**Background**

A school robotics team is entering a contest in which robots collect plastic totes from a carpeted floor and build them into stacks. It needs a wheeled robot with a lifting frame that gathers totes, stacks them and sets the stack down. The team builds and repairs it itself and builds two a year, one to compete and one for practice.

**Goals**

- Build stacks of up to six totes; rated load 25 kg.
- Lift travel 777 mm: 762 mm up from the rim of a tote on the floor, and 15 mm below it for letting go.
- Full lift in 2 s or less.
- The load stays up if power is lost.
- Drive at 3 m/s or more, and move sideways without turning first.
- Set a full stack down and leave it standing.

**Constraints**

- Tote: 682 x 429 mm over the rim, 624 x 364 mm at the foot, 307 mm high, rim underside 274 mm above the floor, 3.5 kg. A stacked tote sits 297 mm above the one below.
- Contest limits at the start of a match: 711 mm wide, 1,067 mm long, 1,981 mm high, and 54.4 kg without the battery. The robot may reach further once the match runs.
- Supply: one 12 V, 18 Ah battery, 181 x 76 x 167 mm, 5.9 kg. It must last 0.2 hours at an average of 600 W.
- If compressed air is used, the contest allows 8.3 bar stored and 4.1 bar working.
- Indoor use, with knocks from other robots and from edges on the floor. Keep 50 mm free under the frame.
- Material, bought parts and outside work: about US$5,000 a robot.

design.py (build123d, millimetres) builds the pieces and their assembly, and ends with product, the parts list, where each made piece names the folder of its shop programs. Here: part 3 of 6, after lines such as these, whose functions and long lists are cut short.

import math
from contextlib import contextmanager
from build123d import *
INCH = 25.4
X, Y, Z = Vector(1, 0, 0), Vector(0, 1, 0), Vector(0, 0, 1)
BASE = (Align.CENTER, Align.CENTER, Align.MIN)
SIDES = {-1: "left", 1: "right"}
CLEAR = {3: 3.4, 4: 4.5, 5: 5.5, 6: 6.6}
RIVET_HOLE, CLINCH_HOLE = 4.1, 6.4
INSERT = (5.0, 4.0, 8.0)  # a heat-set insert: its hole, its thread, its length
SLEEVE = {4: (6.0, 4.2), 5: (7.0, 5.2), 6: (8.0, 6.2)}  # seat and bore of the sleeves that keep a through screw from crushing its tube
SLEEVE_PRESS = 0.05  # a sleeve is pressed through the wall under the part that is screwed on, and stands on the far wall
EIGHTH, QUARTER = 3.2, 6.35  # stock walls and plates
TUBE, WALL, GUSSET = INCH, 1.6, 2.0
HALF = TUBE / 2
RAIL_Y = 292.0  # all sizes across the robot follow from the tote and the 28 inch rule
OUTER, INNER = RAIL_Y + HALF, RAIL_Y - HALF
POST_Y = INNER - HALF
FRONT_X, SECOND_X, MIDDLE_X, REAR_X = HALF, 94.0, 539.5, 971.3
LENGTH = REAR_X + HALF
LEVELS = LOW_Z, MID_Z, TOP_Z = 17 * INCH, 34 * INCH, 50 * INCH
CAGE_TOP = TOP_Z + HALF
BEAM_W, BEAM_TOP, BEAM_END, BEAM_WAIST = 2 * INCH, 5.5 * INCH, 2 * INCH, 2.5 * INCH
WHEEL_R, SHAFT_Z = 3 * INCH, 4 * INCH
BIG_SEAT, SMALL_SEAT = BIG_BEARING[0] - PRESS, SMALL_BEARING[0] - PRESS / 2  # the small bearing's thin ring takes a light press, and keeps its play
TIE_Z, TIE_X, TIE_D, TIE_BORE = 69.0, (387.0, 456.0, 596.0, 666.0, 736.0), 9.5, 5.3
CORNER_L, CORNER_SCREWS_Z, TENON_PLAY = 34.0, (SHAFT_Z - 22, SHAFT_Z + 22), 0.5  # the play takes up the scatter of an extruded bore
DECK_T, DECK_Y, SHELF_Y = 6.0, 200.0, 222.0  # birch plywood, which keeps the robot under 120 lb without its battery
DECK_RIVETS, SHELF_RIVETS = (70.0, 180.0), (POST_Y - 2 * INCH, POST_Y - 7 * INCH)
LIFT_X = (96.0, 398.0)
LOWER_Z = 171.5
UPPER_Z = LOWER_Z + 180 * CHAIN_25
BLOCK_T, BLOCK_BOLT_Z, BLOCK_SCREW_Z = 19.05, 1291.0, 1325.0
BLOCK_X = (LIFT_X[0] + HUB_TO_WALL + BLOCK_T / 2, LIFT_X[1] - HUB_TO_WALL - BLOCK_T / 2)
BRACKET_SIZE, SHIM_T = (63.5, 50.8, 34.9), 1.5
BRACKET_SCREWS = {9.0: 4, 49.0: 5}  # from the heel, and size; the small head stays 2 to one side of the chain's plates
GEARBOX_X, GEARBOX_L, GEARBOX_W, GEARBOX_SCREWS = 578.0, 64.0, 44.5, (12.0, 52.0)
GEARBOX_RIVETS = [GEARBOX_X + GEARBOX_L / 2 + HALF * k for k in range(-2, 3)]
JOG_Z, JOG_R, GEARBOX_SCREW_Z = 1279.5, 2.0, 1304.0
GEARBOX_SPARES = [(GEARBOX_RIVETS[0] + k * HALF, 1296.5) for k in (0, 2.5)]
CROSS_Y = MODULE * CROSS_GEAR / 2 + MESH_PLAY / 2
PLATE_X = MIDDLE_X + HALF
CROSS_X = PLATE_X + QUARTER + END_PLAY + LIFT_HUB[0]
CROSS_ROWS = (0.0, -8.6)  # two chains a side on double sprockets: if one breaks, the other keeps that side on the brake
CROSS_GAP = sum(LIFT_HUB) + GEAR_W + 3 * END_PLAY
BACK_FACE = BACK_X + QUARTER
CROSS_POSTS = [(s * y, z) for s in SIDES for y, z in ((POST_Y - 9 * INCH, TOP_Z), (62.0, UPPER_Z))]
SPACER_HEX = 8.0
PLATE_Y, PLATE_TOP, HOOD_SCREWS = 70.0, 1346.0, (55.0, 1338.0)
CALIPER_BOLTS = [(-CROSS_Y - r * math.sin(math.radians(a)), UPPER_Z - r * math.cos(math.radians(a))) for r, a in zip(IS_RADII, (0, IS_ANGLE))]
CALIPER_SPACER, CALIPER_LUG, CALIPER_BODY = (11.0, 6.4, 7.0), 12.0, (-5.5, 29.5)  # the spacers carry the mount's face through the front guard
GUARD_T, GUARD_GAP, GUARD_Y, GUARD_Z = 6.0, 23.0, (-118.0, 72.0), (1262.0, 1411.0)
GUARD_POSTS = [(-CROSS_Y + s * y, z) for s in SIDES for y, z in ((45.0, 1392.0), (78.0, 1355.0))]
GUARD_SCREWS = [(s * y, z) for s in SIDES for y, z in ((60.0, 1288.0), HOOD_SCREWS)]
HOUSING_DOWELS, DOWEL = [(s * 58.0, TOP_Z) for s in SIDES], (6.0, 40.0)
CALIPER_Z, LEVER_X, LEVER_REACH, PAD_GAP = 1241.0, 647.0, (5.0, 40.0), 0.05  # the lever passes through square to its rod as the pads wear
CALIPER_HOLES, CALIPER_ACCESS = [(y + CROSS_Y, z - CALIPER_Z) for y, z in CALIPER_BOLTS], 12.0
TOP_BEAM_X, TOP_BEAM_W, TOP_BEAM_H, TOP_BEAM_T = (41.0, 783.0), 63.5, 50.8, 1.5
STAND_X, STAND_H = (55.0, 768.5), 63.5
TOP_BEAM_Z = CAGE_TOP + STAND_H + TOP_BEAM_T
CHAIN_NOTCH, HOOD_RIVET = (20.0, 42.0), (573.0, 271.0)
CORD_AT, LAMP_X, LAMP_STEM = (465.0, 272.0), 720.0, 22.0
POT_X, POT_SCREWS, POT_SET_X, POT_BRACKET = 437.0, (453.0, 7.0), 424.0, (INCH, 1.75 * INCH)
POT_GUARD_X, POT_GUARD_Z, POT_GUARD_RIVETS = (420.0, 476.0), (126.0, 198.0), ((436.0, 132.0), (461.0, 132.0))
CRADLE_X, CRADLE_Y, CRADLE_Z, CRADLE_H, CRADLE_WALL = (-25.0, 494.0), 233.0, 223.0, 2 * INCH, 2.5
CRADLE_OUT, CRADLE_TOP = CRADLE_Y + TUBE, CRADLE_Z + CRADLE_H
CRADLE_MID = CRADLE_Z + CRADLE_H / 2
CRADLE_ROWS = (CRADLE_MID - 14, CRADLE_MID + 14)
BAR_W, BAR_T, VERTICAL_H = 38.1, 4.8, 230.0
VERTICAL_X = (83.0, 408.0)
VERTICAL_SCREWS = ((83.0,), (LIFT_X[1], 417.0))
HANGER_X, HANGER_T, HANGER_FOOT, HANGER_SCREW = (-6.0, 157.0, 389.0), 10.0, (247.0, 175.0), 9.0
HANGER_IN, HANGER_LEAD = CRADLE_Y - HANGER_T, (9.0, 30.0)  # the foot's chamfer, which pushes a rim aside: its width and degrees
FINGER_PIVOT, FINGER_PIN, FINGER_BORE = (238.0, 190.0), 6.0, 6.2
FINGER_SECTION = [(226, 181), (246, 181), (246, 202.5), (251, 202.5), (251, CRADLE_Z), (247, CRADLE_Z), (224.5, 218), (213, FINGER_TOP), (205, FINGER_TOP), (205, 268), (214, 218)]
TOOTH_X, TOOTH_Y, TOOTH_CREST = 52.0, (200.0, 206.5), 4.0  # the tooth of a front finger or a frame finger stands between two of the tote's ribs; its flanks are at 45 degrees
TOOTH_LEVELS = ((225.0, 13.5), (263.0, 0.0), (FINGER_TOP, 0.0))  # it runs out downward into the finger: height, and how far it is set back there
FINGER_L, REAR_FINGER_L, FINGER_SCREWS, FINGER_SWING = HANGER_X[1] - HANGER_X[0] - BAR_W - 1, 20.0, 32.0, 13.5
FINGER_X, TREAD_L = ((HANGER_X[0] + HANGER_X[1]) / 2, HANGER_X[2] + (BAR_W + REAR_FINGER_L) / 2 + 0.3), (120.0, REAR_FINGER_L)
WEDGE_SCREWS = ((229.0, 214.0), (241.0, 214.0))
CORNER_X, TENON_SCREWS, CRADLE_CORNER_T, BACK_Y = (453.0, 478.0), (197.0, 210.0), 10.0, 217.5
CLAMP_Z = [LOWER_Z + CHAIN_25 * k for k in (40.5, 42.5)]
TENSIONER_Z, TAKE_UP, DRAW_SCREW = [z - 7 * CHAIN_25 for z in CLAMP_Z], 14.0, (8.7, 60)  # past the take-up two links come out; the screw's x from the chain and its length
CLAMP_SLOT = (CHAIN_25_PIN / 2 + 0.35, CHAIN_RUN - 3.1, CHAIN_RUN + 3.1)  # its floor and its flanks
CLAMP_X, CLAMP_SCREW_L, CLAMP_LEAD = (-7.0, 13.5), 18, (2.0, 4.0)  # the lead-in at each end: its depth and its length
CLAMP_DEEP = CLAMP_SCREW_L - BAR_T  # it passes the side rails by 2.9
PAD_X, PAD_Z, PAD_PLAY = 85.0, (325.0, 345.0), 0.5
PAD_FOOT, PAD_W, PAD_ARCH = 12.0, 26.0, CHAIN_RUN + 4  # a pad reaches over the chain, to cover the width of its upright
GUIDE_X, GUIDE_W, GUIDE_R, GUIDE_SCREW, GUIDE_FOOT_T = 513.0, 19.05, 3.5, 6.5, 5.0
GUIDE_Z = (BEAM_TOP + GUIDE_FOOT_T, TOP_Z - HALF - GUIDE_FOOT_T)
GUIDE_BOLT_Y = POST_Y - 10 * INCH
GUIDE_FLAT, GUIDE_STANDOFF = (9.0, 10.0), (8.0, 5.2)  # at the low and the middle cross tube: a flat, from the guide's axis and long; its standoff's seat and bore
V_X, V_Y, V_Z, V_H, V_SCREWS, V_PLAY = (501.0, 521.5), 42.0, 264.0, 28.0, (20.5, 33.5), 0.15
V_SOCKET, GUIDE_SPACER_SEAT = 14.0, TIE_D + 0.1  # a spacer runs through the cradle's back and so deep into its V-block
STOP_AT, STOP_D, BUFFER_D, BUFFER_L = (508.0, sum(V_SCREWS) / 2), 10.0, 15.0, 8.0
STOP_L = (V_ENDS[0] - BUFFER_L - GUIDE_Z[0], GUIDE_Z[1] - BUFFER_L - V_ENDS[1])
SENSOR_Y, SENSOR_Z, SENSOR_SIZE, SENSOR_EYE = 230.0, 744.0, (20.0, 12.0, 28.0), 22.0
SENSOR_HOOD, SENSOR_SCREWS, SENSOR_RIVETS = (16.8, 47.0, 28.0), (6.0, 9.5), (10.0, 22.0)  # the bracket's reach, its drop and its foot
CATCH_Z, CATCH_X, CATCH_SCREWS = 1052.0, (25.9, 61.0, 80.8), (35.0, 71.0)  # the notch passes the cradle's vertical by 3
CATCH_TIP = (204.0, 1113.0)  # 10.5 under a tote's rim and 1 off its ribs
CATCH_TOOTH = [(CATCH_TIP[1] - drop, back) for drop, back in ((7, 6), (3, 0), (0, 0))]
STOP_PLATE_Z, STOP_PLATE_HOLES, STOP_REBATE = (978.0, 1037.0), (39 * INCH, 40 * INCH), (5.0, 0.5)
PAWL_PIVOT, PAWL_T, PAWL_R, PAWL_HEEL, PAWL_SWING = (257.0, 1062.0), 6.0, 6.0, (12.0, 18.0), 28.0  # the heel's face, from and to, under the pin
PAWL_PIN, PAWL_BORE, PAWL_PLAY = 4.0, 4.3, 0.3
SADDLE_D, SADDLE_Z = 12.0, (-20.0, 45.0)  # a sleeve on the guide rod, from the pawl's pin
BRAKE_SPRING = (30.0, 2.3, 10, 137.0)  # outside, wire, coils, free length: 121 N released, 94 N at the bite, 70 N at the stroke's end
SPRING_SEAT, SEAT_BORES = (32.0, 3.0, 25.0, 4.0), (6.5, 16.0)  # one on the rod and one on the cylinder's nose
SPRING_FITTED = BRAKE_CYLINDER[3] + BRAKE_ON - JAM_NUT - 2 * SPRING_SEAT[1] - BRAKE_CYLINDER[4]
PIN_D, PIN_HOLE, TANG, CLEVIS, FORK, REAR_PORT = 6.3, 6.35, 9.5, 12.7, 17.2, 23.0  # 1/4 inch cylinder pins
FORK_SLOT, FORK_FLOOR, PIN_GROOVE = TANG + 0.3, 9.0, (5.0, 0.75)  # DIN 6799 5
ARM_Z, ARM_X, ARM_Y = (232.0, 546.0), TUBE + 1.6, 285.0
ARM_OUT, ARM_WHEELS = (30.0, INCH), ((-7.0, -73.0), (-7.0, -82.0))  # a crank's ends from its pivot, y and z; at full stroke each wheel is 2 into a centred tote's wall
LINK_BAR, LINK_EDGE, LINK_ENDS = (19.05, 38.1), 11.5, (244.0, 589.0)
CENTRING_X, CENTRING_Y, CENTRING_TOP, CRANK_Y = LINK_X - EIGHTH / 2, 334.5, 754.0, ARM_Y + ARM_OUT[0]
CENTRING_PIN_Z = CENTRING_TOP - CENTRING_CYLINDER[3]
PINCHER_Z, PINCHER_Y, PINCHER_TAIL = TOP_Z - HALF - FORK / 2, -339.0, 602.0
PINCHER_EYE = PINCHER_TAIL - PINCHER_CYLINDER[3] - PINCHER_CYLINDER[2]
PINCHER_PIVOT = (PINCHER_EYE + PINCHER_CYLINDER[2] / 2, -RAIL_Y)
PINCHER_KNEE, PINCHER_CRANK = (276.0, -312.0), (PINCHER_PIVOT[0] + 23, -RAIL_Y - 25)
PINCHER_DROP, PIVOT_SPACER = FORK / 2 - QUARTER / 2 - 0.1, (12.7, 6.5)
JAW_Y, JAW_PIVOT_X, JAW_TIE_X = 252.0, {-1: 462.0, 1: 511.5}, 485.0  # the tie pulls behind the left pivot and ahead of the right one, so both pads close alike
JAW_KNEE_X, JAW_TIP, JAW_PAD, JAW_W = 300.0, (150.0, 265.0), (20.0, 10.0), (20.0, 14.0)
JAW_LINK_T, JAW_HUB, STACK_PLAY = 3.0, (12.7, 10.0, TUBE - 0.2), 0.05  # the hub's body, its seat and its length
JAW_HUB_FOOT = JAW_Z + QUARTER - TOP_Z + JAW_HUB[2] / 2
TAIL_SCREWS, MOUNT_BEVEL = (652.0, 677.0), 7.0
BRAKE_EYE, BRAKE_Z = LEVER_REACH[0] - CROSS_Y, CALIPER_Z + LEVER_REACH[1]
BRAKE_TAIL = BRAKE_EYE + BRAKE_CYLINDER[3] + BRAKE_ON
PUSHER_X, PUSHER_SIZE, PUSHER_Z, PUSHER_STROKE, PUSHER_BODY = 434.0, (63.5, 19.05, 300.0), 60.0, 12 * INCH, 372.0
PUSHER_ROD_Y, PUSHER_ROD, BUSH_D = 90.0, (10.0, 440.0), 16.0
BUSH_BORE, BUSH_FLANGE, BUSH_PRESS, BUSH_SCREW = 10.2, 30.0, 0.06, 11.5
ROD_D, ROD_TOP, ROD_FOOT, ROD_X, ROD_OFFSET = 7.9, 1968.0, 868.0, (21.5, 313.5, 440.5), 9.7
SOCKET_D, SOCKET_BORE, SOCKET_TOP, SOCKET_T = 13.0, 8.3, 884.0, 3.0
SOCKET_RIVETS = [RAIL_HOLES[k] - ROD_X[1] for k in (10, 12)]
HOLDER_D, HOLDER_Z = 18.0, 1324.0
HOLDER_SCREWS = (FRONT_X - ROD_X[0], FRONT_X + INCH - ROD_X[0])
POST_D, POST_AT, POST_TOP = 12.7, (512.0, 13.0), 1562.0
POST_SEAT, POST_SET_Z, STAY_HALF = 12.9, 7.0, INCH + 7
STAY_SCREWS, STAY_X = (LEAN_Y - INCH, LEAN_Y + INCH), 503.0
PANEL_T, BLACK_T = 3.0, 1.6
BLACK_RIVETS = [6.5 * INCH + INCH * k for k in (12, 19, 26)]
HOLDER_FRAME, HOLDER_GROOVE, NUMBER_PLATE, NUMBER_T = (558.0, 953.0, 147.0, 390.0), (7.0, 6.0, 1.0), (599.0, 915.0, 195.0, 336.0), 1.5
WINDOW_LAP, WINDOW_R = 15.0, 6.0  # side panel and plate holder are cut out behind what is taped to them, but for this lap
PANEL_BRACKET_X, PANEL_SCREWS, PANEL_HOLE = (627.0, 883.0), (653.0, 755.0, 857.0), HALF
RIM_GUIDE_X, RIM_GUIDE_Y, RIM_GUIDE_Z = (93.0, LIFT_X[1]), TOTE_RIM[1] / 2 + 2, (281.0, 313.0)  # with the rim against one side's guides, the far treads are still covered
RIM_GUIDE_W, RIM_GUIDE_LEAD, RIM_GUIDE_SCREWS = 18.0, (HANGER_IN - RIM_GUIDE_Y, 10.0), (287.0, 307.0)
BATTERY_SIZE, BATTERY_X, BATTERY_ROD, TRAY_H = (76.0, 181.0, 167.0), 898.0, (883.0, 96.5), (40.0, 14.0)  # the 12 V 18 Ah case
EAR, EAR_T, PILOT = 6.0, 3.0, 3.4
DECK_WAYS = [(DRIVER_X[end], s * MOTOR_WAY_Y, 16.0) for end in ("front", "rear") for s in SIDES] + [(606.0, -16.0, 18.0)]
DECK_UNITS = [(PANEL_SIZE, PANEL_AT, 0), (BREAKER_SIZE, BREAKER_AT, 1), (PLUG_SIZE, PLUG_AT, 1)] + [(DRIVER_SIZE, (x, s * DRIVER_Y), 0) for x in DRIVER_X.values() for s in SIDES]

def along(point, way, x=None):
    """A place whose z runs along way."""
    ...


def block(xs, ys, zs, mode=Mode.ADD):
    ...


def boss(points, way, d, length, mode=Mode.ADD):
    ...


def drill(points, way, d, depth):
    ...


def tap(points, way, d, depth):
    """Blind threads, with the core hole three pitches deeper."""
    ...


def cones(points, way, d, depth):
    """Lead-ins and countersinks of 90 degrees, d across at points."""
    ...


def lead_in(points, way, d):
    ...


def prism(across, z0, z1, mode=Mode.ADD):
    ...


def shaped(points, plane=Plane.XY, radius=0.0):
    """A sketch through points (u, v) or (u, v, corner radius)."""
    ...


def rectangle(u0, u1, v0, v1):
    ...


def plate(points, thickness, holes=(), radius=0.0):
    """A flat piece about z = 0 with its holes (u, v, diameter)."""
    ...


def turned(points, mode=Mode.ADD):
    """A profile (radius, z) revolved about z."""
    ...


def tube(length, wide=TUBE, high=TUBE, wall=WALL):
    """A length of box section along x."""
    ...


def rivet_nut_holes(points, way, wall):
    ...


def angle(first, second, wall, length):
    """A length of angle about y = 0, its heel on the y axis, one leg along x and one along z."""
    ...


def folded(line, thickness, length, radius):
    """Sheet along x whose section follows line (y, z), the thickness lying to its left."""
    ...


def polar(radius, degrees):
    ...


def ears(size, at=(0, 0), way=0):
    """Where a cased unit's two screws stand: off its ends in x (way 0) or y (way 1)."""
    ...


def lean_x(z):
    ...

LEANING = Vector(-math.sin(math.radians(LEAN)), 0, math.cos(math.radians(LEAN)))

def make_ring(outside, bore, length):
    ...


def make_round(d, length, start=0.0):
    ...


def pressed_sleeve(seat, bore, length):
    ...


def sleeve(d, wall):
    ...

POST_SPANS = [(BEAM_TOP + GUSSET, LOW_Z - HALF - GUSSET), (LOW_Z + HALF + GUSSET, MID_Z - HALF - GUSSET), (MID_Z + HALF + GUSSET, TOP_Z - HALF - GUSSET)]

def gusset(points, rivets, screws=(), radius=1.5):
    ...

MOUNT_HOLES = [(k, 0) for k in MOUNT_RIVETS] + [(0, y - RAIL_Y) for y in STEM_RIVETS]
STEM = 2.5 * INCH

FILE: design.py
def make_bracket_shim():
    """Lies under a shaft bracket and levels the shaft."""
    with BuildPart() as shim:
        length, half = BRACKET_SIZE[0], BRACKET_SIZE[2] / 2
        slots = [p for x in BRACKET_SCREWS for p in ((x - 3, -half), (x - 3, 3, 2.5), (x + 3, 3, 2.5), (x + 3, -half))]
        plate([(0, -half), *slots, (length, -half), (length, half), (0, half)], SHIM_T, radius=1)
    return shim.part


def make_bearing_block():
    """About the shaft; its neck stands on the top rail between two gussets."""
    with BuildPart() as part:
        wide, foot = TOP_BEAM_W / 2 - TOP_BEAM_T, CAGE_TOP - UPPER_Z
        side = [(HALF, foot, 0), (HALF, -12, 8), (wide, 0, 3), (wide, 22, 5)]
        plate(side + [(-u, v, r) for u, v, r in side[::-1]], BLOCK_T, [(0, 0, BIG_SEAT)])
        for s in SIDES:
            lead_in([Z * (s * BLOCK_T / 2)], -Z * s, BIG_SEAT)
        drill([(-HALF, BLOCK_BOLT_Z - UPPER_Z, 0)], X, CLEAR[4], TUBE)
        for s in SIDES:
            tap([(s * wide, BLOCK_SCREW_Z - UPPER_Z, 0)], -X * s, 5, 10)
    return part.part


def make_bearing_gusset():
    top = TOP_BEAM_Z - TOP_BEAM_H + 1 - TOP_Z
    outline = [(-6.5, -HALF), (4.5 * HALF, -HALF), (4.5 * HALF, 18, 10), (3.4 * HALF, top, 10), (-6.5, top)]
    return gusset(outline, [(k * HALF, 0) for k in range(5)], [(0, BLOCK_BOLT_Z - TOP_Z, CLEAR[4]), (2.5 * HALF, BLOCK_BOLT_Z - TOP_Z, RIVET_HOLE)])


JOG = GEARBOX_W / 2 - HALF
JOG_LINE = [(JOG, GEARBOX_SCREW_Z + 8 - TOP_Z), (JOG, JOG_Z + JOG - TOP_Z), (0, JOG_Z - TOP_Z), (0, -HALF)]


def make_gearbox_gusset():
    with BuildPart() as sheet:
        folded(JOG_LINE, GUSSET, GEARBOX_L, JOG_R)
        drill([(x - GEARBOX_X, 0, 0) for x in GEARBOX_RIVETS], Y, RIVET_HOLE, GUSSET)
        drill([(x, JOG, GEARBOX_SCREW_Z - TOP_Z) for x in GEARBOX_SCREWS], Y, CLEAR[5], GUSSET)
        drill([(x - GEARBOX_X, JOG, z - TOP_Z) for x, z in GEARBOX_SPARES], Y, RIVET_HOLE, GUSSET)
    return sheet.part


CALIPER_WAY = (CALIPER_BOLTS[0][0], CALIPER_BOLTS[0][1] - UPPER_Z, CALIPER_ACCESS)  # for the caliper's inner screw and its spacer


def cross_holes(seat, posts):
    return [(s * CROSS_Y, 0, seat) for s in SIDES] + [(y, z - UPPER_Z, posts) for y, z in CROSS_POSTS]


def housing_holes():
    return cross_holes(BIG_SEAT, CLEAR[4]) + [(y, z - UPPER_Z, DOWEL[0]) for y, z in HOUSING_DOWELS]


def make_front_housing_plate():
    with BuildPart() as part:
        plate(rectangle(-PLATE_Y, PLATE_Y, TOP_Z - HALF - UPPER_Z, PLATE_TOP - UPPER_Z), QUARTER, housing_holes() + [(s * HOOD_SCREWS[0], HOOD_SCREWS[1] - UPPER_Z, 4) for s in SIDES], 4)
        lead_in([(s * CROSS_Y, 0, -QUARTER / 2) for s in SIDES], Z, BIG_SEAT)
        drill([(*CALIPER_WAY[:2], -QUARTER / 2)], Z, CALIPER_ACCESS, QUARTER)
    return part.part


def make_brake_bracket():
    """The housing's rear plate, with a lobe for the caliper and an arm for the brake cylinder."""
    with BuildPart() as part:
        top, low, arm, end = PLATE_TOP - UPPER_Z, TOP_Z - HALF - UPPER_Z, BRAKE_Z - UPPER_Z, BRAKE_TAIL + 12
        u, v = CALIPER_BOLTS[1][0], CALIPER_BOLTS[1][1] - UPPER_Z
        outline = [(-PLATE_Y, top), (PLATE_Y, top), (PLATE_Y, -12, 8), (end, arm + 11.5), (end, arm - 11.5), (PLATE_Y, low, 8), (u + 30, low, 8), (u + 8, v - 11), (u - 11, v - 11, 8), (u - 11, v + 8, 8), (-PLATE_Y, v + 32, 8)]
        screws = [(y, z - UPPER_Z, CLEAR[6]) for y, z in (*CALIPER_BOLTS, (BRAKE_TAIL, BRAKE_Z))]
        plate(outline, QUARTER, housing_holes() + screws + [(y, z - UPPER_Z, 4) for y, z in GUARD_SCREWS], 4)
        lead_in([(s * CROSS_Y, 0, QUARTER / 2) for s in SIDES], -Z, BIG_SEAT)
    return part.part


def hexagon_spacer(length):
    with BuildPart() as spacer:
        prism(SPACER_HEX, 0, length)
        drill([(0, 0, 0)], Z, 4, length)
    return spacer.part


def make_housing_spacer():
    return hexagon_spacer(CROSS_GAP)


def make_guard_spacer():
    return hexagon_spacer(GUARD_GAP)


def disc_guard(holes, sunk):
    plate([(GUARD_Y[0], GUARD_Z[0] - UPPER_Z, 6), (GUARD_Y[1], GUARD_Z[0] - UPPER_Z, 6), (GUARD_Y[1], GUARD_Z[1] - UPPER_Z, 60), (GUARD_Y[0], GUARD_Z[1] - UPPER_Z, 60)], GUARD_T, holes + [(y, z - UPPER_Z, CLEAR[4]) for y, z in GUARD_POSTS])
    cones([(y, z - UPPER_Z, sunk * GUARD_T / 2) for y, z in GUARD_POSTS], -Z * sunk, 9, 4)


def make_front_disc_guard():
    with BuildPart() as guard:
        disc_guard(cross_holes(34, 9) + [CALIPER_WAY] + [(y, z - UPPER_Z, CLEAR[4]) for y, z in GUARD_SCREWS], -1)
    return guard.part


def make_rear_disc_guard():
    with BuildPart() as guard:
        disc_guard([], 1)
    return guard.part


BRAKE_POST_D, BRAKE_POST_L = 12.0, LEVER_X - TANG / 2 - 0.1 - BACK_FACE


def make_brake_post():
    with BuildPart() as part:
        r, groove = PIN_D / 2, BRAKE_POST_L + TANG + 0.2
        turned([(0, 0), (BRAKE_POST_D / 2, 0), (BRAKE_POST_D / 2, BRAKE_POST_L), (r, BRAKE_POST_L), (r, groove + 2.5), (r - 0.5, groove + 3), (0, groove + 3)])
        turned(rectangle(PIN_GROOVE[0] / 2, r, groove, groove + PIN_GROOVE[1]), Mode.SUBTRACT)
        tap([(0, 0, 0)], Z, 6, 12)
    return part.part


def make_caliper_spacer():
    return make_ring(*CALIPER_SPACER)


def make_brake_spring():
    """Pushes the brake's rod out, which puts the brake on; air only takes it off."""
    return make_ring(BRAKE_SPRING[0], BRAKE_SPRING[0] - 2 * BRAKE_SPRING[1], SPRING_FITTED)


def spring_seat(bore):
    with BuildPart() as seat:
        d, thick, spigot, long = SPRING_SEAT
        turned([(0, -long), (spigot / 2 - 0.5, -long), (spigot / 2, 0.5 - long), (spigot / 2, 0), (d / 2, 0), (d / 2, thick), (0, thick)])
        drill([(0, 0, -long)], Z, bore, long + thick)
    return seat.part


def make_spring_seat():
    return spring_seat(SEAT_BORES[0])


def make_nose_seat():
    return spring_seat(SEAT_BORES[1])

def make_beam_stand():
    with BuildPart() as stand:
        tube(TUBE, TUBE, STAND_H, EIGHTH)
        drill([(HALF, 0, -STAND_H / 2)], Z, CLEAR[5], EIGHTH)
        drill([(HALF, 0, STAND_H / 2)], -Z, CLINCH_HOLE, EIGHTH)
    return stand.part


TOP_BEAM_LINE = [(TOP_BEAM_W / 2, -TOP_BEAM_H), (TOP_BEAM_W / 2, 0), (-TOP_BEAM_W / 2, 0), (-TOP_BEAM_W / 2, -TOP_BEAM_H)]
ROD_Y = RAIL_Y - TOP_BEAM_W / 2 + TOP_BEAM_T + ROD_OFFSET


def top_beam(s):
    """The channel over an upper shaft; s is the side that its outer leg is on."""
    start, half = TOP_BEAM_X[0], TOP_BEAM_W / 2
    folded(TOP_BEAM_LINE, TOP_BEAM_T, TOP_BEAM_X[1] - start, TOP_BEAM_T)
    drill([(x - start, 0, 0) for x in STAND_X], -Z, CLEAR[5], TOP_BEAM_T)
    drill([(HOOD_RIVET[0] - start, s * (HOOD_RIVET[1] - RAIL_Y), 0)], -Z, RIVET_HOLE, TOP_BEAM_T)
    drill([(x - start, s * (ROD_Y - RAIL_Y), 0) for x in ROD_X[1:]], -Z, ROD_D + 0.5, TOP_BEAM_T)
    drill([(x - start, -half, BLOCK_SCREW_Z - TOP_BEAM_Z) for x in BLOCK_X], Y, CLEAR[5], TOP_BEAM_W)
    drill([(x + k - start, -s * half, HOLDER_Z - TOP_BEAM_Z) for x in ROD_X[1:] for k in HOLDER_SCREWS], Y * s, CLEAR[4], TOP_BEAM_T)
    block([CROSS_X + row - start + k * CHAIN_NOTCH[0] / 2 for row in CROSS_ROWS for k in SIDES], (-s * half, -s * (half - 2)), (-TOP_BEAM_H, CHAIN_NOTCH[1] - TOP_BEAM_H), Mode.SUBTRACT)


def make_top_beam_right():
    with BuildPart() as beam:
        top_beam(1)
    return beam.part


def make_top_beam_left():
    with BuildPart() as beam:
        top_beam(-1)
        drill([(LAMP_X - TOP_BEAM_X[0], 0, 0)], -Z, LAMP_STEM + 0.5, TOP_BEAM_T)
    return beam.part


HOOD_HALF, HOOD_LAP, HOOD_TOP = HOOD_RIVET[1] + 8, HOOD_RIVET[1] + 12 - RAIL_Y + TOP_BEAM_W / 2, TOP_BEAM_Z + TOP_BEAM_T - PLATE_TOP
HOOD_LINE = [(BACK_FACE - PLATE_X - 0.5, HOOD_TOP), (-TOP_BEAM_T, HOOD_TOP), (-TOP_BEAM_T, -16)]


def make_cross_guard():
    """A hood over the cross-over chains, its ends riveted to the top beams; x runs across the robot, y rearward from the housing plate, z from its top."""
    with BuildPart() as guard:
        folded(HOOD_LINE, TOP_BEAM_T, 2 * HOOD_HALF, TOP_BEAM_T)
        drill([(HOOD_HALF + s * HOOD_SCREWS[0], 0, HOOD_SCREWS[1] - PLATE_TOP) for s in SIDES], -Y, CLEAR[4], TOP_BEAM_T)
        for s in SIDES:
            block((HOOD_HALF + s * HOOD_HALF, HOOD_HALF + s * (HOOD_HALF - HOOD_LAP)), (-TOP_BEAM_T, TOP_BEAM_T + 1), (HOOD_LINE[-1][1], HOOD_TOP), Mode.SUBTRACT)
        drill([(HOOD_HALF + s * HOOD_RIVET[1], HOOD_RIVET[0] - PLATE_X, HOOD_TOP) for s in SIDES], -Z, RIVET_HOLE, TOP_BEAM_T)
    return guard.part


def make_pot_bracket():
    with BuildPart() as bracket:
        angle(*POT_BRACKET, EIGHTH, 23)
        drill([(0, 0, LOWER_Z - BEAM_TOP)], X, 13, EIGHTH)  # the potentiometer follows the shaft when its shims are changed
        drill([(POT_SCREWS[0] - POT_X, 1 + s * POT_SCREWS[1], 0) for s in SIDES], Z, CLEAR[3], EIGHTH)
    return bracket.part


def make_pot_guard():
    return gusset(rectangle(0, POT_GUARD_X[1] - POT_GUARD_X[0], 0, POT_GUARD_Z[1] - POT_GUARD_Z[0]), [(x - POT_GUARD_X[0], z - POT_GUARD_Z[0]) for x, z in POT_GUARD_RIVETS])


def make_v_guide():
    """A square bar along z; it stands turned by 45 degrees."""
    with BuildPart() as guide:
        half, length = GUIDE_W / 2, GUIDE_Z[1] - GUIDE_Z[0]
        extrude(shaped(rectangle(-half, half, -half, half), radius=GUIDE_R), length)
        for z, way in ((0, Z), (length, -Z)):
            tap([(*polar(GUIDE_SCREW, a), z) for a in (-45, 135)], way, 4, 11)
        rear = Vector(*polar(1, 225))
        flats = [rear * GUIDE_FLAT[0] + Z * (z - GUIDE_Z[0]) for z in LEVELS[:2]]
        with Locations(*[along(p, rear, Z) for p in flats]):
            Box(GUIDE_FLAT[1], GUIDE_W, half, align=BASE, mode=Mode.SUBTRACT)
        tap(flats, -rear, 5, 11.5)
    return guide.part


def make_guide_standoff():
    """A crush sleeve whose nose reaches the V-guide."""
    return pressed_sleeve(*GUIDE_STANDOFF, PLATE_X - WALL - GUIDE_X - GUIDE_FLAT[0])


def make_guide_foot():
    """Holds one end of the V-guide and two stop posts; x from the middle of the cross tube."""
    with BuildPart() as foot:
        x, y = STOP_AT[0] - MIDDLE_X, STOP_AT[1]
        half = [(HALF, 24), (-HALF, y + 7), (x - 7, y + 7)]
        holes = [hole for s in SIDES for hole in ((0, s * GUIDE_BOLT_Y, CLEAR[5]), (GUIDE_X - MIDDLE_X, s * GUIDE_SCREW, CLEAR[4]), (x, s * y, CLEAR[4]))]
        plate(half + [(u, -v) for u, v in half[::-1]], GUIDE_FOOT_T, holes, 3)
    return foot.part


def stop_post(length):
    with BuildPart() as part:
        Cylinder(STOP_D / 2, length, align=BASE)
        for z, way in ((0, Z), (length, -Z)):
            tap([(0, 0, z)], way, 4, 11)
    return part.part


def make_lower_stop_post():
    return stop_post(STOP_L[0])


def make_upper_stop_post():
    return stop_post(STOP_L[1])


SENSOR_LINE = [(0, SENSOR_HOOD[2]), (0, 0), (SENSOR_HOOD[0], 0), (SENSOR_HOOD[0], -SENSOR_HOOD[1])]
SENSOR_HALF = POST_Y - SENSOR_Y + 8


def make_sensor_bracket():
    """A hood on a middle post; x runs across the robot, y forward. It fits either side."""
    with BuildPart() as bracket:
        folded(SENSOR_LINE, GUSSET, 2 * SENSOR_HALF, GUSSET)
        drill([(SENSOR_HALF + s * (POST_Y - SENSOR_Y), 0, z) for s in SIDES for z in SENSOR_RIVETS], Y, RIVET_HOLE, GUSSET)
        drill([(SENSOR_HALF + s * SENSOR_SCREWS[0], SENSOR_SCREWS[1], 0) for s in SIDES], Z, CLEAR[3], GUSSET)
        drill([(SENSOR_HALF, SENSOR_HOOD[0], -SENSOR_EYE)], Y, 10, GUSSET)
    return bracket.part


# ---------------------------------------------------------------- Cradle and fingers

HANGER_BOLTS = [HANGER_X[0] - HANGER_SCREW, HANGER_X[1] + HANGER_SCREW, HANGER_X[2] + HANGER_SCREW]


def make_cradle_side():
    with BuildPart() as side:
        tube(CRADLE_X[1] - CRADLE_X[0], TUBE, CRADLE_H, CRADLE_WALL)
        spots = lambda xs, y: [(x - CRADLE_X[0], y, z - CRADLE_MID) for x in xs for z in CRADLE_ROWS]
        drill(spots([*HANGER_BOLTS, *CORNER_X], HALF), -Y, CLEAR[5], CRADLE_WALL)
        drill(spots([*HANGER_BOLTS, *CORNER_X], -HALF), Y, SLEEVE[5][0], CRADLE_WALL)
        rivet_nut_holes(spots([xs[-1] for xs in VERTICAL_SCREWS], HALF), -Y, CRADLE_WALL)
        drill([(FRONT_X - CRADLE_X[0], HALF, s * HALF) for s in SIDES], -Y, RIVET_HOLE, CRADLE_WALL)
    return side.part


def make_cradle_sleeve():
    return sleeve(5, CRADLE_WALL)


def make_cradle_back():
    with BuildPart() as back:
        tube(2 * BACK_Y, TUBE, CRADLE_H, CRADLE_WALL)
        for way, d in ((Y, GUIDE_SPACER_SEAT), (-Y, CLEAR[5])):
            drill([Vector(BACK_Y + s * y, 0, V_Z - CRADLE_MID) - way * HALF for s in SIDES for y in V_SCREWS], way, d, CRADLE_WALL)
        drill([(BACK_Y + s * y, -HALF, 0) for s in SIDES for y in TENON_SCREWS], Y, CLEAR[5], CRADLE_WALL)
    return back.part


def make_cradle_corner():
    """A leg along the cradle's side and a tenon in its back; x from the rear face, y from the side's inner face."""
    with BuildPart() as corner:
        rear, front, nose, deep = -CRADLE_WALL, CRADLE_WALL + TENON_PLAY - TUBE, CORNER_X[0] - 10 - CRADLE_X[1], TENON_SCREWS[0] - 8 - CRADLE_Y
        plate([(nose, 0), (rear, 0), (rear, deep, 2), (front, deep, 2), (front, -CRADLE_CORNER_T, 6.2), (nose, -CRADLE_CORNER_T, 2)], CRADLE_H - 2 * CRADLE_WALL - TENON_PLAY)
        drill([(CORNER_X[0] - CRADLE_X[1], 0, z - CRADLE_MID) for z in CRADLE_ROWS], -Y, 5, CRADLE_CORNER_T)
        tap([(CORNER_X[1] - CRADLE_X[1], 0, z - CRADLE_MID) for z in CRADLE_ROWS], -Y, 5, 11)
        tap([(rear, y - CRADLE_Y, 0) for y in TENON_SCREWS], -X, 5, 11)
    return corner.part


def vertical(end, holes=()):
    with BuildPart() as bar:
        spots = [(x, z, CLEAR[5]) for x in VERTICAL_SCREWS[end] for z in CRADLE_ROWS] + [(LIFT_X[end], z, CLEAR[3]) for z in CLAMP_Z] + [(RIM_GUIDE_X[end], z, CLEAR[4]) for z in RIM_GUIDE_SCREWS] + list(holes)
        plate(rectangle(-BAR_W / 2, BAR_W / 2, 0, VERTICAL_H), BAR_T, [(x - VERTICAL_X[end], z - CRADLE_Z, d) for x, z, d in spots])
        with BuildSketch():
            with Locations((LIFT_X[end] - VERTICAL_X[end], (sum(TENSIONER_Z) + TAKE_UP) / 2 - CRADLE_Z)):
                SlotCenterToCenter(TENSIONER_Z[1] - TENSIONER_Z[0] + TAKE_UP, CLEAR[3], rotation=90)
        extrude(amount=BAR_T, both=True, mode=Mode.SUBTRACT)
    return bar.part


def make_front_vertical():
    return vertical(0, [(PAD_X, z, CLEAR[4]) for z in PAD_Z])


def make_rear_vertical():
    return vertical(1)


def chain_fork(draw_hole):
    """A fork round the chain; two screws pass between its rollers. y from the vertical's face."""
    with BuildPart() as clamp:
        end = [(0, HALF), (CLAMP_DEEP - CLAMP_LEAD[0], HALF), (CLAMP_DEEP, HALF - CLAMP_LEAD[1])]
        extrude(shaped(end + [(y, -z) for y, z in end[::-1]], Plane.YZ.offset(CLAMP_X[0])), CLAMP_X[1] - CLAMP_X[0])
        block((CLAMP_X[0], CLAMP_SLOT[0]), CLAMP_SLOT[1:], (-HALF, HALF), Mode.SUBTRACT)
        drill([(0, 0, z - sum(CLAMP_Z) / 2) for z in CLAMP_Z], Y, 3, CLAMP_DEEP)
        drill([(DRAW_SCREW[0], CLAMP_DEEP / 2, -HALF)], Z, draw_hole, TUBE)
    return clamp.part


def make_chain_clamp():
    """Hangs the cradle on the chain's upper end."""
    return chain_fork(CLEAR[4])


def make_chain_tensioner():
    """Holds the chain's lower end; a screw from the clamp draws it up the vertical's slot, and its own two lock it there."""
    return chain_fork(4)


def make_slide_pad():
    with BuildPart() as pad:
        deep = INNER - PAD_PLAY - CRADLE_OUT - BAR_T
        extrude(shaped([(-18, 0), (18, 0), (18, deep - 1.5), (14, deep), (-14, deep), (-18, deep - 1.5)], Plane.XY.offset(-PAD_FOOT / 2)), PAD_W)
        block((-18, 18), (0, PAD_ARCH), (PAD_FOOT / 2, PAD_W), Mode.SUBTRACT)
        tap([(z - sum(PAD_Z) / 2, 0, 0) for z in PAD_Z], Y, 4, 10.5)
    return pad.part


def make_rim_guide():
    """A fixed stop beside a carried tote's rim; its slope centres a rim that comes from below. y from the vertical's inner face, z as in the robot."""
    with BuildPart() as guide:
        face, (low, high), (back, rise), half = RIM_GUIDE_Y - CRADLE_OUT, RIM_GUIDE_Z, RIM_GUIDE_LEAD, RIM_GUIDE_W / 2
        extrude(shaped([(0, low), (0, high), (face + 3, high), (face, high - 5), (face, low + rise), (face + back, low)], Plane.YZ), half, both=True)
        nose = [(half, 0), (half, face + 3), (half - 5, face)]
        extrude(shaped(nose + [(-x, y) for x, y in nose[::-1]], Plane.XY.offset(low)), high - low, mode=Mode.INTERSECT)
        extrude(shaped(rectangle(face + 9, -13, low + 5, high - 5), Plane.YZ, 4), half, both=True, mode=Mode.SUBTRACT)
        drill([(0, 0, z) for z in RIM_GUIDE_SCREWS], -Y, INSERT[0], INSERT[2] + 1.5)
    return guide.part


def make_v_block():
    """Grips one corner of the V-guide; about the guide's axis."""
    with BuildPart() as part:
        front, rear, apex = V_X[0] - GUIDE_X, V_X[1] - GUIDE_X, (GUIDE_W / 2 + V_PLAY) * math.sqrt(2)
        plate([(front, 3.5), (3.5 - apex, 3.5), (0, apex, GUIDE_R - 0.3), (rear - 1.5, apex - rear + 1.5), (rear, apex - rear + 1.5), (rear, V_Y, 2), (front, V_Y, 2)], V_H)
        drill([(front, y, 0) for y in V_SCREWS], X, GUIDE_SPACER_SEAT, V_SOCKET)
        drill([(rear, y, 0) for y in V_SCREWS], -X, CLEAR[5], rear - front)
        cones([(rear, y, 0) for y in V_SCREWS], -X, 11.2, 3)
    return part.part


GUIDE_SPACER_X = (CRADLE_X[1] - TUBE + CRADLE_WALL, V_X[0] + V_SOCKET)


def make_guide_spacer():
    """A pin through the cradle's back, tapped at both ends; it takes the blow of the lift's stops."""
    with BuildPart() as pin:
        length = GUIDE_SPACER_X[1] - GUIDE_SPACER_X[0]
        Cylinder(TIE_D / 2, length, align=BASE)
        for z, way in ((0, Z), (length, -Z)):
            tap([(0, 0, z)], way, 5, 11)
    return pin.part


def make_finger_hanger():
    """About the finger's pin, which runs along x."""
    with BuildPart() as hanger:
        (y, z), half = FINGER_PIVOT, BAR_W / 2
        block((-half, half), (HANGER_IN - y, HANGER_FOOT[0] - y), (HANGER_FOOT[1] - z, CRADLE_Z - z))
        block((-half, half), (HANGER_IN - y, CRADLE_Y - y), (CRADLE_Z - z, CRADLE_TOP - z))
        chamfer(hanger.edges().filter_by(Axis.X).group_by(Axis.Z)[0].sort_by(Axis.Y)[0], HANGER_LEAD[0], angle=90 - HANGER_LEAD[1], reference=hanger.faces().sort_by(Axis.Z)[0])
        drill([(-half, 0, 0)], X, FINGER_PIN, BAR_W)
        drill([(s * HANGER_SCREW, CRADLE_Y - y, row - z) for s in SIDES for row in CRADLE_ROWS], -Y, 5, HANGER_T)
        drill([(s * HANGER_SCREW, HANGER_FOOT[0] - y, 0) for s in SIDES], -Y, 4, HANGER_FOOT[0] - y)
        for s in SIDES:
            tap([(s * half, u - y, v - z) for u, v in WEDGE_SCREWS], -X * s, 4, 9)
    return hanger.part


def finger(length):
    extrude(shaped([(y - FINGER_PIVOT[0], z - FINGER_PIVOT[1]) for y, z in FINGER_SECTION], Plane.YZ), length / 2, both=True)


def rib_tooth(origin, levels):
    """On a finger that is drawn about origin."""
    crest, root = (y - origin.Y for y in TOOTH_Y)
    flank = [(TOOTH_CREST / 2, crest), (TOOTH_CREST / 2 + root - crest, root)]
    plan = flank + [(-x, y) for x, y in flank[::-1]]
    loft([shaped([(TOOTH_X - origin.X + x, y + back) for x, y in plan], Plane.XY.offset(z - origin.Z)) for z, back in levels], ruled=True)


FINGER_FACE, FINGER_PLATE_Z = FINGER_SECTION[1][0] - FINGER_PIVOT[0], 1.5


def make_cradle_finger_right():
    """The load on its tip holds the tooth between the tote's ribs; once the tote stands on the floor, they push it aside."""
    with BuildPart() as part:
        finger(FINGER_L)
        rib_tooth(Vector(FINGER_X[0], *FINGER_PIVOT), TOOTH_LEVELS)
        for s in SIDES:
            drill([(s * FINGER_L / 2, 0, 0)], -X * s, FINGER_BORE, 14)
        drill([(s * FINGER_SCREWS, FINGER_FACE, FINGER_PLATE_Z) for s in SIDES], -Y, PILOT, 12)
    return part.part


def make_cradle_finger_left():
    with BuildPart() as part:
        add(mirror(make_cradle_finger_right(), Plane.YZ, mode=Mode.PRIVATE))
    return part.part


def make_rear_finger():
    with BuildPart() as part:
        finger(REAR_FINGER_L)
        drill([(-REAR_FINGER_L / 2, 0, 0)], X, FINGER_BORE, REAR_FINGER_L)
    return part.part


def make_finger_plate():
    with BuildPart() as part:
        plate(rectangle(-FINGER_L / 2, FINGER_L / 2, -10.5, 10.5), PANEL_T, [(s * FINGER_SCREWS, 0, CLEAR[4]) for s in SIDES], 1)
    return part.part


def make_wedge():
    """The nose that guards a front hanger; x from its face, y from between the screws, z from their height."""
    with BuildPart() as wedge:
        extrude(shaped([(0, -7), (-17, -7), (-17, 14), (-2, 31), (0, 31)], Plane.XZ), 12, both=True)
        spots = [(-17, y - (WEDGE_SCREWS[0][0] + WEDGE_SCREWS[1][0]) / 2, 0) for y, _ in WEDGE_SCREWS]
        drill(spots, X, CLEAR[4], 17)
        drill(spots, X, 8, 9)
    return wedge.part


CATCH_FACE, CATCH_BORE, CATCH_SWING, CATCH_LIP_X, CATCH_BLEND = 9.0, 6.5, 28.0, (43.0, 63.0), 10.0
CATCH_LIP_Z = (HALF + PANEL_T - STOP_REBATE[1]) * math.sin(math.radians(CATCH_SWING)) - (CATCH_Z - STOP_PLATE_Z[1]) * math.cos(math.radians(CATCH_SWING))


def make_frame_finger_right():
    """About its pin; x as in the robot. The tail lies against the stop plate; when a rim throws it open, the lip meets that plate's edge."""
    with BuildPart() as part:
        start, notch, end = CATCH_X
        knuckle = [(-CATCH_FACE, 12), (-CATCH_FACE, -12), (5, -40), (HALF, -40), (HALF, -17), (CATCH_FACE, -14), (CATCH_FACE, 12)]
        extrude(shaped(knuckle, Plane.YZ.offset(start)), end - start)
        tip, top = CATCH_TIP[0] - RAIL_Y, CATCH_TIP[1] - CATCH_Z
        extrude(shaped([(-CATCH_FACE, -8), (0, -8), (0, 12), (tip + 12, top), (tip, top), (tip, top - 6)], Plane.YZ.offset(start)), notch + CATCH_BLEND - start)
        extrude(shaped([(notch, 12, CATCH_BLEND), (end, 12), (end, top), (notch, top)], Plane.XZ), -tip, mode=Mode.SUBTRACT)
        rib_tooth(Vector(0, RAIL_Y, CATCH_Z), CATCH_TOOTH)
        block((notch, end), (tip, CRADLE_OUT + BAR_T + 5 - RAIL_Y), (0, top), Mode.SUBTRACT)
        block(CATCH_LIP_X, (CATCH_FACE, 23), (CATCH_LIP_Z, CATCH_LIP_Z + 6))
        drill([(start, 0, 0)], X, CATCH_BORE, end - start)
        drill([(x, CATCH_FACE, 7) for x in CATCH_SCREWS], -Y, PILOT, 12)
    return part.part


def make_frame_finger_left():
    with BuildPart() as part:
        add(mirror(make_frame_finger_right(), Plane.XZ, mode=Mode.PRIVATE))
    return part.part


def make_frame_finger_plate():
    with BuildPart() as part:
        left, right, top = CATCH_LIP_X[0] - 1, CATCH_LIP_X[1] + 1, CATCH_LIP_Z + 7
        plate([(CATCH_X[0], -12), (left, -12), (left, top), (right, top), (right, -12), *rectangle(CATCH_X[0], CATCH_X[2], -12, 14)[1:]], PANEL_T, [(x, 7, CLEAR[4]) for x in CATCH_SCREWS], 1)
    return part.part


def stop_plate(s):
    """A shallow rebate runs along the top of its outer face."""
    with BuildPart() as part:
        high = STOP_PLATE_Z[1] - STOP_PLATE_Z[0]
        holes = [(x, z - STOP_PLATE_Z[0], d) for x, d in ((FRONT_X, CLEAR[4]), (SECOND_X, RIVET_HOLE)) for z in STOP_PLATE_HOLES]
        plate(rectangle(0, SECOND_X + HALF, 0, high), PANEL_T, holes, 1.5)
        block((0, SECOND_X + HALF), (high - STOP_REBATE[0], high), (-s * PANEL_T / 2, -s * (PANEL_T / 2 - STOP_REBATE[1])), Mode.SUBTRACT)
    return part.part


def make_stop_plate_left():
    return stop_plate(-1)


def make_stop_plate_right():
    return stop_plate(1)


SADDLE_Y = ROD_Y - PAWL_PIVOT[0]
SADDLE_FACE = SADDLE_Y - SADDLE_D / 2


def make_rear_pawl():
    """With the frame fingers it carries a parked tote, behind the tote's middle. Shut, its heel lies against the saddle, and open, its shoulder. About its pin."""
    with BuildPart() as pawl:
        tip, top = CATCH_TIP[0] - PAWL_PIVOT[0], CATCH_TIP[1] - PAWL_PIVOT[1]
        shoulder = [tuple(Vector(SADDLE_FACE, z).rotate(Axis.Z, PAWL_SWING))[:2] for z in PAWL_HEEL]
        heel = [(0, -PAWL_HEEL[1], 2), (SADDLE_FACE, -PAWL_HEEL[1]), (SADDLE_FACE, -PAWL_HEEL[0])]
        extrude(shaped([(tip + 12, top), (tip, top), (tip, top - 6), (-PAWL_R - 2, -PAWL_R, 8), *heel, (PAWL_R, 0), *shoulder], Plane.YZ), PAWL_T / 2, both=True)
        drill([(-PAWL_T / 2, 0, 0)], X, PAWL_BORE, PAWL_T)
    return pawl.part


def make_pawl_saddle():
    """Epoxied on a guide rod, with a fork for the rear pawl. About the pawl's pin."""
    with BuildPart() as saddle:
        (low, high), half, slot = SADDLE_Z, SADDLE_D / 2, PAWL_T / 2 + PAWL_PLAY
        boss([(0, SADDLE_Y, low)], Z, SADDLE_D, high - low)
        extrude(shaped([(SADDLE_Y, low), (SADDLE_Y, high), (SADDLE_FACE - 1, high), (-PAWL_R, PAWL_R, 4), (-PAWL_R, -PAWL_R, 4), (SADDLE_FACE - 3, low)], Plane.YZ), half, both=True)
        block((-slot, slot), (-PAWL_R, SADDLE_FACE), SADDLE_Z, Mode.SUBTRACT)
        drill([(0, SADDLE_Y, low)], Z, SOCKET_BORE, high - low)
        cones([(0, SADDLE_Y, high)], -Z, SOCKET_BORE + 1.6, 1)
        drill([(-half, 0, 0)], X, PAWL_PIN, SADDLE_D)
    return saddle.part


# ---------------------------------------------------------------- Centring, pincher and pusher


def lever(points, wide, holes, thick=QUARTER):
    """A flat bar of one width that runs through points."""
    with BuildSketch() as outline:
        for a, b in zip(points, points[1:]):
            SlotCenterPoint(((a[0] + b[0]) / 2, (a[1] + b[1]) / 2), b, wide)
    extrude(outline.sketch, thick / 2, both=True)
    for *spot, d in holes:
        drill([(*spot, -thick)], Z, d, 2 * thick)


def centring_arm(wheel):
    with BuildPart() as arm:
        ends = [ARM_OUT, (0, 0), wheel]
        lever(ends, 17, [(*p, PIN_HOLE) for p in ends])
    return arm.part


def make_centring_arm():
    return centring_arm(ARM_WHEELS[0])


def make_upper_centring_arm():
    """Longer, for it meets the carried tote near its narrow foot."""
    return centring_arm(ARM_WHEELS[1])


def connecting_bar(s):
    """An angle; the pins pass through the leg that lies across the robot."""
    angle(*LINK_BAR, EIGHTH, LINK_ENDS[1] - LINK_ENDS[0])
    pins = [(CRANK_Y, pivot + ARM_OUT[1]) for pivot in ARM_Z] + [(CENTRING_Y, CENTRING_PIN_Z)]
    drill([(0, s * (sum(LINK_ENDS) / 2 - z), CENTRING_Y + LINK_EDGE - y) for y, z in pins], X, PIN_HOLE, EIGHTH)


def make_connecting_bar_right():
    with BuildPart() as bar:
        connecting_bar(1)
    return bar.part


def make_connecting_bar_left():
    with BuildPart() as bar:
        connecting_bar(-1)
    return bar.part


def from_pivot(point):
    return point[0] - PINCHER_PIVOT[0], point[1] - PINCHER_PIVOT[1]


def make_pincher_link():
    """A bell crank under the left top rail, between the cylinder and the left jaw."""
    with BuildPart() as link:
        points = [from_pivot(p) for p in (PINCHER_CRANK, PINCHER_PIVOT, PINCHER_KNEE, (PINCHER_EYE, PINCHER_Y))]
        lever(points, 20, [(*points[k], PIN_HOLE) for k in (0, 1, 3)])
    return link.part


def pincher_jaw(s, pins):
    """One of two tongs, about its pivot; pins: the x of its other pins."""
    with BuildPart() as jaw:
        pivot = JAW_PIVOT_X[s]
        heel, knee, tip = (max(JAW_TIE_X - pivot, 0), 0), (JAW_KNEE_X - pivot, 0), (JAW_TIP[0] - pivot, s * (JAW_TIP[1] - JAW_Y))
        lever([knee, tip], JAW_W[1], [(*tip, 6)])
        lever([heel, knee], JAW_W[0], [(0, 0, JAW_HUB[1])] + [(x - pivot, 0, PIN_HOLE) for x in pins])
    return jaw.part


def make_pincher_jaw_left():
    return pincher_jaw(-1, (JAW_TIE_X, PINCHER_CRANK[0]))


def make_pincher_jaw_right():
    return pincher_jaw(1, (JAW_TIE_X,))


def make_jaw_hub():
    """Pressed into a jaw, which it keeps level between the two mounts."""
    with BuildPart() as hub:
        r, seat, length, bore = JAW_HUB[0] / 2, (JAW_HUB[1] + SLEEVE_PRESS) / 2, JAW_HUB[2], PIN_HOLE / 2
        turned([(bore, 0), (seat - 0.5, 0), (seat, 0.5), (seat, JAW_HUB_FOOT), (r, JAW_HUB_FOOT), (r, length), (bore, length)])
    return hub.part


def straight_link(length, thick):
    with BuildPart() as link:
        ends = [(0, 0), (0, length)]
        lever(ends, JAW_W[1], [(*p, PIN_HOLE) for p in ends], thick)
    return link.part


def make_jaw_tie():
    return straight_link(2 * JAW_Y, QUARTER)


def make_jaw_link():
    return straight_link(-JAW_Y - PINCHER_CRANK[1], JAW_LINK_T)


def make_pincher_mount():
    """The top level's middle gusset, with a lug for either jaw's pivot and a hole for the stay cord."""
    front, lug, notch = JAW_PIVOT_X[-1] - 12 - MIDDLE_X, JAW_Y - 11 - RAIL_Y, -HALF - GUSSET - 2
    outline = [(front, HALF), (front, lug, 8), (notch, lug, 4), (notch, -HALF, 0), (-HALF, -HALF, 0), (-HALF, -STEM), (HALF, -STEM), (HALF, HALF)]
    return gusset(outline, MOUNT_HOLES + [(CORD_AT[0] - MIDDLE_X, CORD_AT[1] - RAIL_Y)], [(x - MIDDLE_X, JAW_Y - RAIL_Y, PIN_HOLE) for x in JAW_PIVOT_X.values()])


def make_pivot_spacer():
    return make_ring(*PIVOT_SPACER, PINCHER_DROP)


def make_cylinder_mount():
    """The fork under the top rail that holds the pincher cylinder's tail."""
    with BuildPart() as mount:
        near, far, end = -OUTER - PINCHER_Y, -INNER - PINCHER_Y, TAIL_SCREWS[1] + 10 - PINCHER_TAIL
        outline = [(-8, -9, 6), (32, -9, 8), (end, near, 4), (end, far, 3), (TAIL_SCREWS[0] - 12 - PINCHER_TAIL, far, 4), (14, 9, 8), (-8, 9, 6)]
        plate(outline, FORK, [(0, 0, PIN_HOLE)])
        block((-8, FORK_FLOOR), (-9, 9), (-FORK_SLOT / 2, FORK_SLOT / 2), Mode.SUBTRACT)
        extrude(shaped([(end - MOUNT_BEVEL, -FORK / 2), (end, -FORK / 2), (end, MOUNT_BEVEL / math.tan(math.radians(30)) - FORK / 2)], Plane.XZ), -far, mode=Mode.SUBTRACT)
        tap([(x - PINCHER_TAIL, -RAIL_Y - PINCHER_Y, FORK / 2) for x in TAIL_SCREWS], -Z, 5, 11)
    return mount.part


def make_pusher_angle():
    with BuildPart() as part:
        high, foot, length = PUSHER_SIZE
        angle(foot, high, EIGHTH, length)
        drill([(0, k * PUSHER_ROD_Y, SHAFT_Z - PUSHER_Z) for k in (-1, 0, 1)], X, CLEAR[6], EIGHTH)
    return part.part


def make_pusher_rod():
    with BuildPart() as rod:
        Cylinder(PUSHER_ROD[0] / 2, PUSHER_ROD[1], align=BASE)
        tap([(0, 0, 0)], Z, 6, 14)
    return rod.part


def make_pusher_bush():
    with BuildPart() as bush:
        bore, r = BUSH_BORE / 2, (BUSH_D + BUSH_PRESS) / 2
        turned([(bore, -3), (BUSH_FLANGE / 2, -3), (BUSH_FLANGE / 2, 0), (r, 0), (r, TUBE + 1), (r - 0.5, TUBE + 2), (bore, TUBE + 2)])
        drill([(BUSH_SCREW, 0, -3)], Z, CLEAR[3], 3)
    return bush.part


# ---------------------------------------------------------------- Rods, panels, deck and air manifold


def make_rod_holder():
    with BuildPart() as holder:
        plate(rectangle(HOLDER_SCREWS[0] - 7, HOLDER_SCREWS[1] + 7, 0, HOLDER_D), TUBE, [(0, ROD_OFFSET, ROD_D + 0.1)])
        drill([(x, 0, 0) for x in HOLDER_SCREWS], Y, 4, HOLDER_D)
        drill([(0, HOLDER_D, 0)], -Y, 4, HOLDER_D - ROD_OFFSET)
    return holder.part


def rod_socket(s):
    """The cup for a long rod's foot, on the inside of a middle rail; about the rod, z from the rail's middle."""
    with BuildPart() as socket:
        face, floor, top = s * (INNER - ROD_Y), ROD_FOOT - MID_Z, SOCKET_TOP - MID_Z
        block((SOCKET_RIVETS[0] - 6, SOCKET_RIVETS[1] + 6), (face - s * SOCKET_T, face), (-HALF, HALF))
        boss([(0, 0, floor - SOCKET_T)], Z, SOCKET_D, top - floor + SOCKET_T)
        drill([(0, 0, top)], -Z, SOCKET_BORE, top - floor)
        cones([(0, 0, top)], -Z, SOCKET_BORE + 1.6, 1)
        drill([(x, face, 0) for x in SOCKET_RIVETS], -Y * s, CLEAR[4], SOCKET_T)
    return socket.part


def make_rod_socket_left():
    return rod_socket(-1)


def make_rod_socket_right():
    return rod_socket(1)

def make_stay_holder():
    """Holds a leaning rod and its post ahead of the top cross tube; x from that tube's face."""
    with BuildPart() as holder:
        face = MIDDLE_X - HALF
        plate(rectangle(STAY_X - face, 0, -STAY_HALF, STAY_HALF), TUBE, [(POST_AT[0] - face, s * POST_AT[1], POST_SEAT) for s in SIDES])
        drill([X * (lean_x(TOP_Z) - face) + LEANING * TUBE], -LEANING, ROD_D + 0.1, 2 * TUBE)
        drill([(STAY_X - face, 0, 0)], X, 4, lean_x(TOP_Z) - STAY_X)
        tap([(0, s * INCH, 0) for s in SIDES], -X, 4, 11)
        for s in SIDES:
            drill([(POST_AT[0] - face, s * STAY_HALF, POST_SET_Z)], -Y * s, 4, STAY_HALF - POST_AT[1])
    return holder.part


def make_rod_post():
    return make_round(POST_D, POST_TOP - TOP_Z + HALF)


def make_black_panel():
    with BuildPart() as panel:
        start, end = POST_SPANS[1]
        plate(rectangle(-HALF, REAR_X - MIDDLE_X + HALF, 0, end - start), BLACK_T, [(x - MIDDLE_X, z - start, CLEAR[4]) for x in (MIDDLE_X, REAR_X) for z in BLACK_RIVETS], 1.5)
    return panel.part


PANEL_MID, PANEL_SCREW_Z = sum(PANEL_BRACKET_X) / 2, LOW_Z - HALF - PANEL_HOLE


def window(cover, x, z):
    """A lightening window behind cover (its two x and its two z), in a panel that is drawn about x, z."""
    left, right, low, high = cover
    outline = rectangle(left + WINDOW_LAP - x, right - WINDOW_LAP - x, low + WINDOW_LAP - z, high - WINDOW_LAP - z)
    extrude(shaped(outline, radius=WINDOW_R), PANEL_T, both=True, mode=Mode.SUBTRACT)


def make_side_panel():
    with BuildPart() as panel:
        half, (start, end) = PANEL_MID - MIDDLE_X - HALF - 0.3, POST_SPANS[0]
        plate(rectangle(-half, half, 0, end - start - 1.5), PANEL_T, [(x - PANEL_MID, PANEL_SCREW_Z - start, CLEAR[3]) for x in PANEL_SCREWS], 1.5)
        window(HOLDER_FRAME, PANEL_MID, start)
    return panel.part


def make_plate_holder():
    """Its window is in the middle, so that it fits either side."""
    with BuildPart() as holder:
        x, z = (HOLDER_FRAME[1] - HOLDER_FRAME[0]) / 2, (HOLDER_FRAME[3] - HOLDER_FRAME[2]) / 2
        plate(rectangle(-x, x, -z, z), PANEL_T, radius=1)
        margin, wide, deep = HOLDER_GROOVE
        with BuildSketch(Plane.XY.offset(PANEL_T / 2)):
            RectangleRounded(2 * (x - margin), 2 * (z - margin), 2.1)
            Rectangle(2 * (x - margin - wide), 2 * (z - margin - wide), mode=Mode.SUBTRACT)
        extrude(amount=-deep, mode=Mode.SUBTRACT)
        window(NUMBER_PLATE, sum(NUMBER_PLATE[:2]) / 2, sum(NUMBER_PLATE[2:]) / 2)
    return holder.part


def make_number_plate():
    with BuildPart() as part:
        plate(rectangle(0, NUMBER_PLATE[1] - NUMBER_PLATE[0], 0, NUMBER_PLATE[3] - NUMBER_PLATE[2]), NUMBER_T, radius=1)
    return part.part


def make_panel_bracket():
    with BuildPart() as bracket:
        angle(TUBE, TUBE, EIGHTH, PANEL_BRACKET_X[1] - PANEL_BRACKET_X[0])
        drill([(PANEL_HOLE, x - PANEL_MID, 0) for x in PANEL_SCREWS[::2]], Z, RIVET_HOLE, EIGHTH)
        drill([(0, x - PANEL_MID, PANEL_HOLE) for x in PANEL_SCREWS], X, 3, EIGHTH)
    return bracket.part


def board(outline, holes):
    with BuildPart() as part:
        plate([(p[0] - MIDDLE_X, *p[1:]) for p in outline], DECK_T, [(x - MIDDLE_X, y, d) for x, y, d in holes], 4)
    return part.part


def ear_spots(units):
    return [p for unit in units for p in ears(*unit)]


def make_electronics_board():
    front, notch = MIDDLE_X - HALF, STOP_AT[1] + 10
    outline = rectangle(front, LENGTH, -DECK_Y, DECK_Y) + [(front, notch), (PLATE_X + 4, notch), (PLATE_X + 4, -notch), (front, -notch)]
    rivets = [(x, s * y) for x in (MIDDLE_X, REAR_X) for s in SIDES for y in DECK_RIVETS]
    return board(outline, [(*p, CLEAR[4]) for p in rivets + ear_spots(DECK_UNITS)] + [(BATTERY_ROD[0], s * BATTERY_ROD[1], CLEAR[5]) for s in SIDES] + DECK_WAYS)
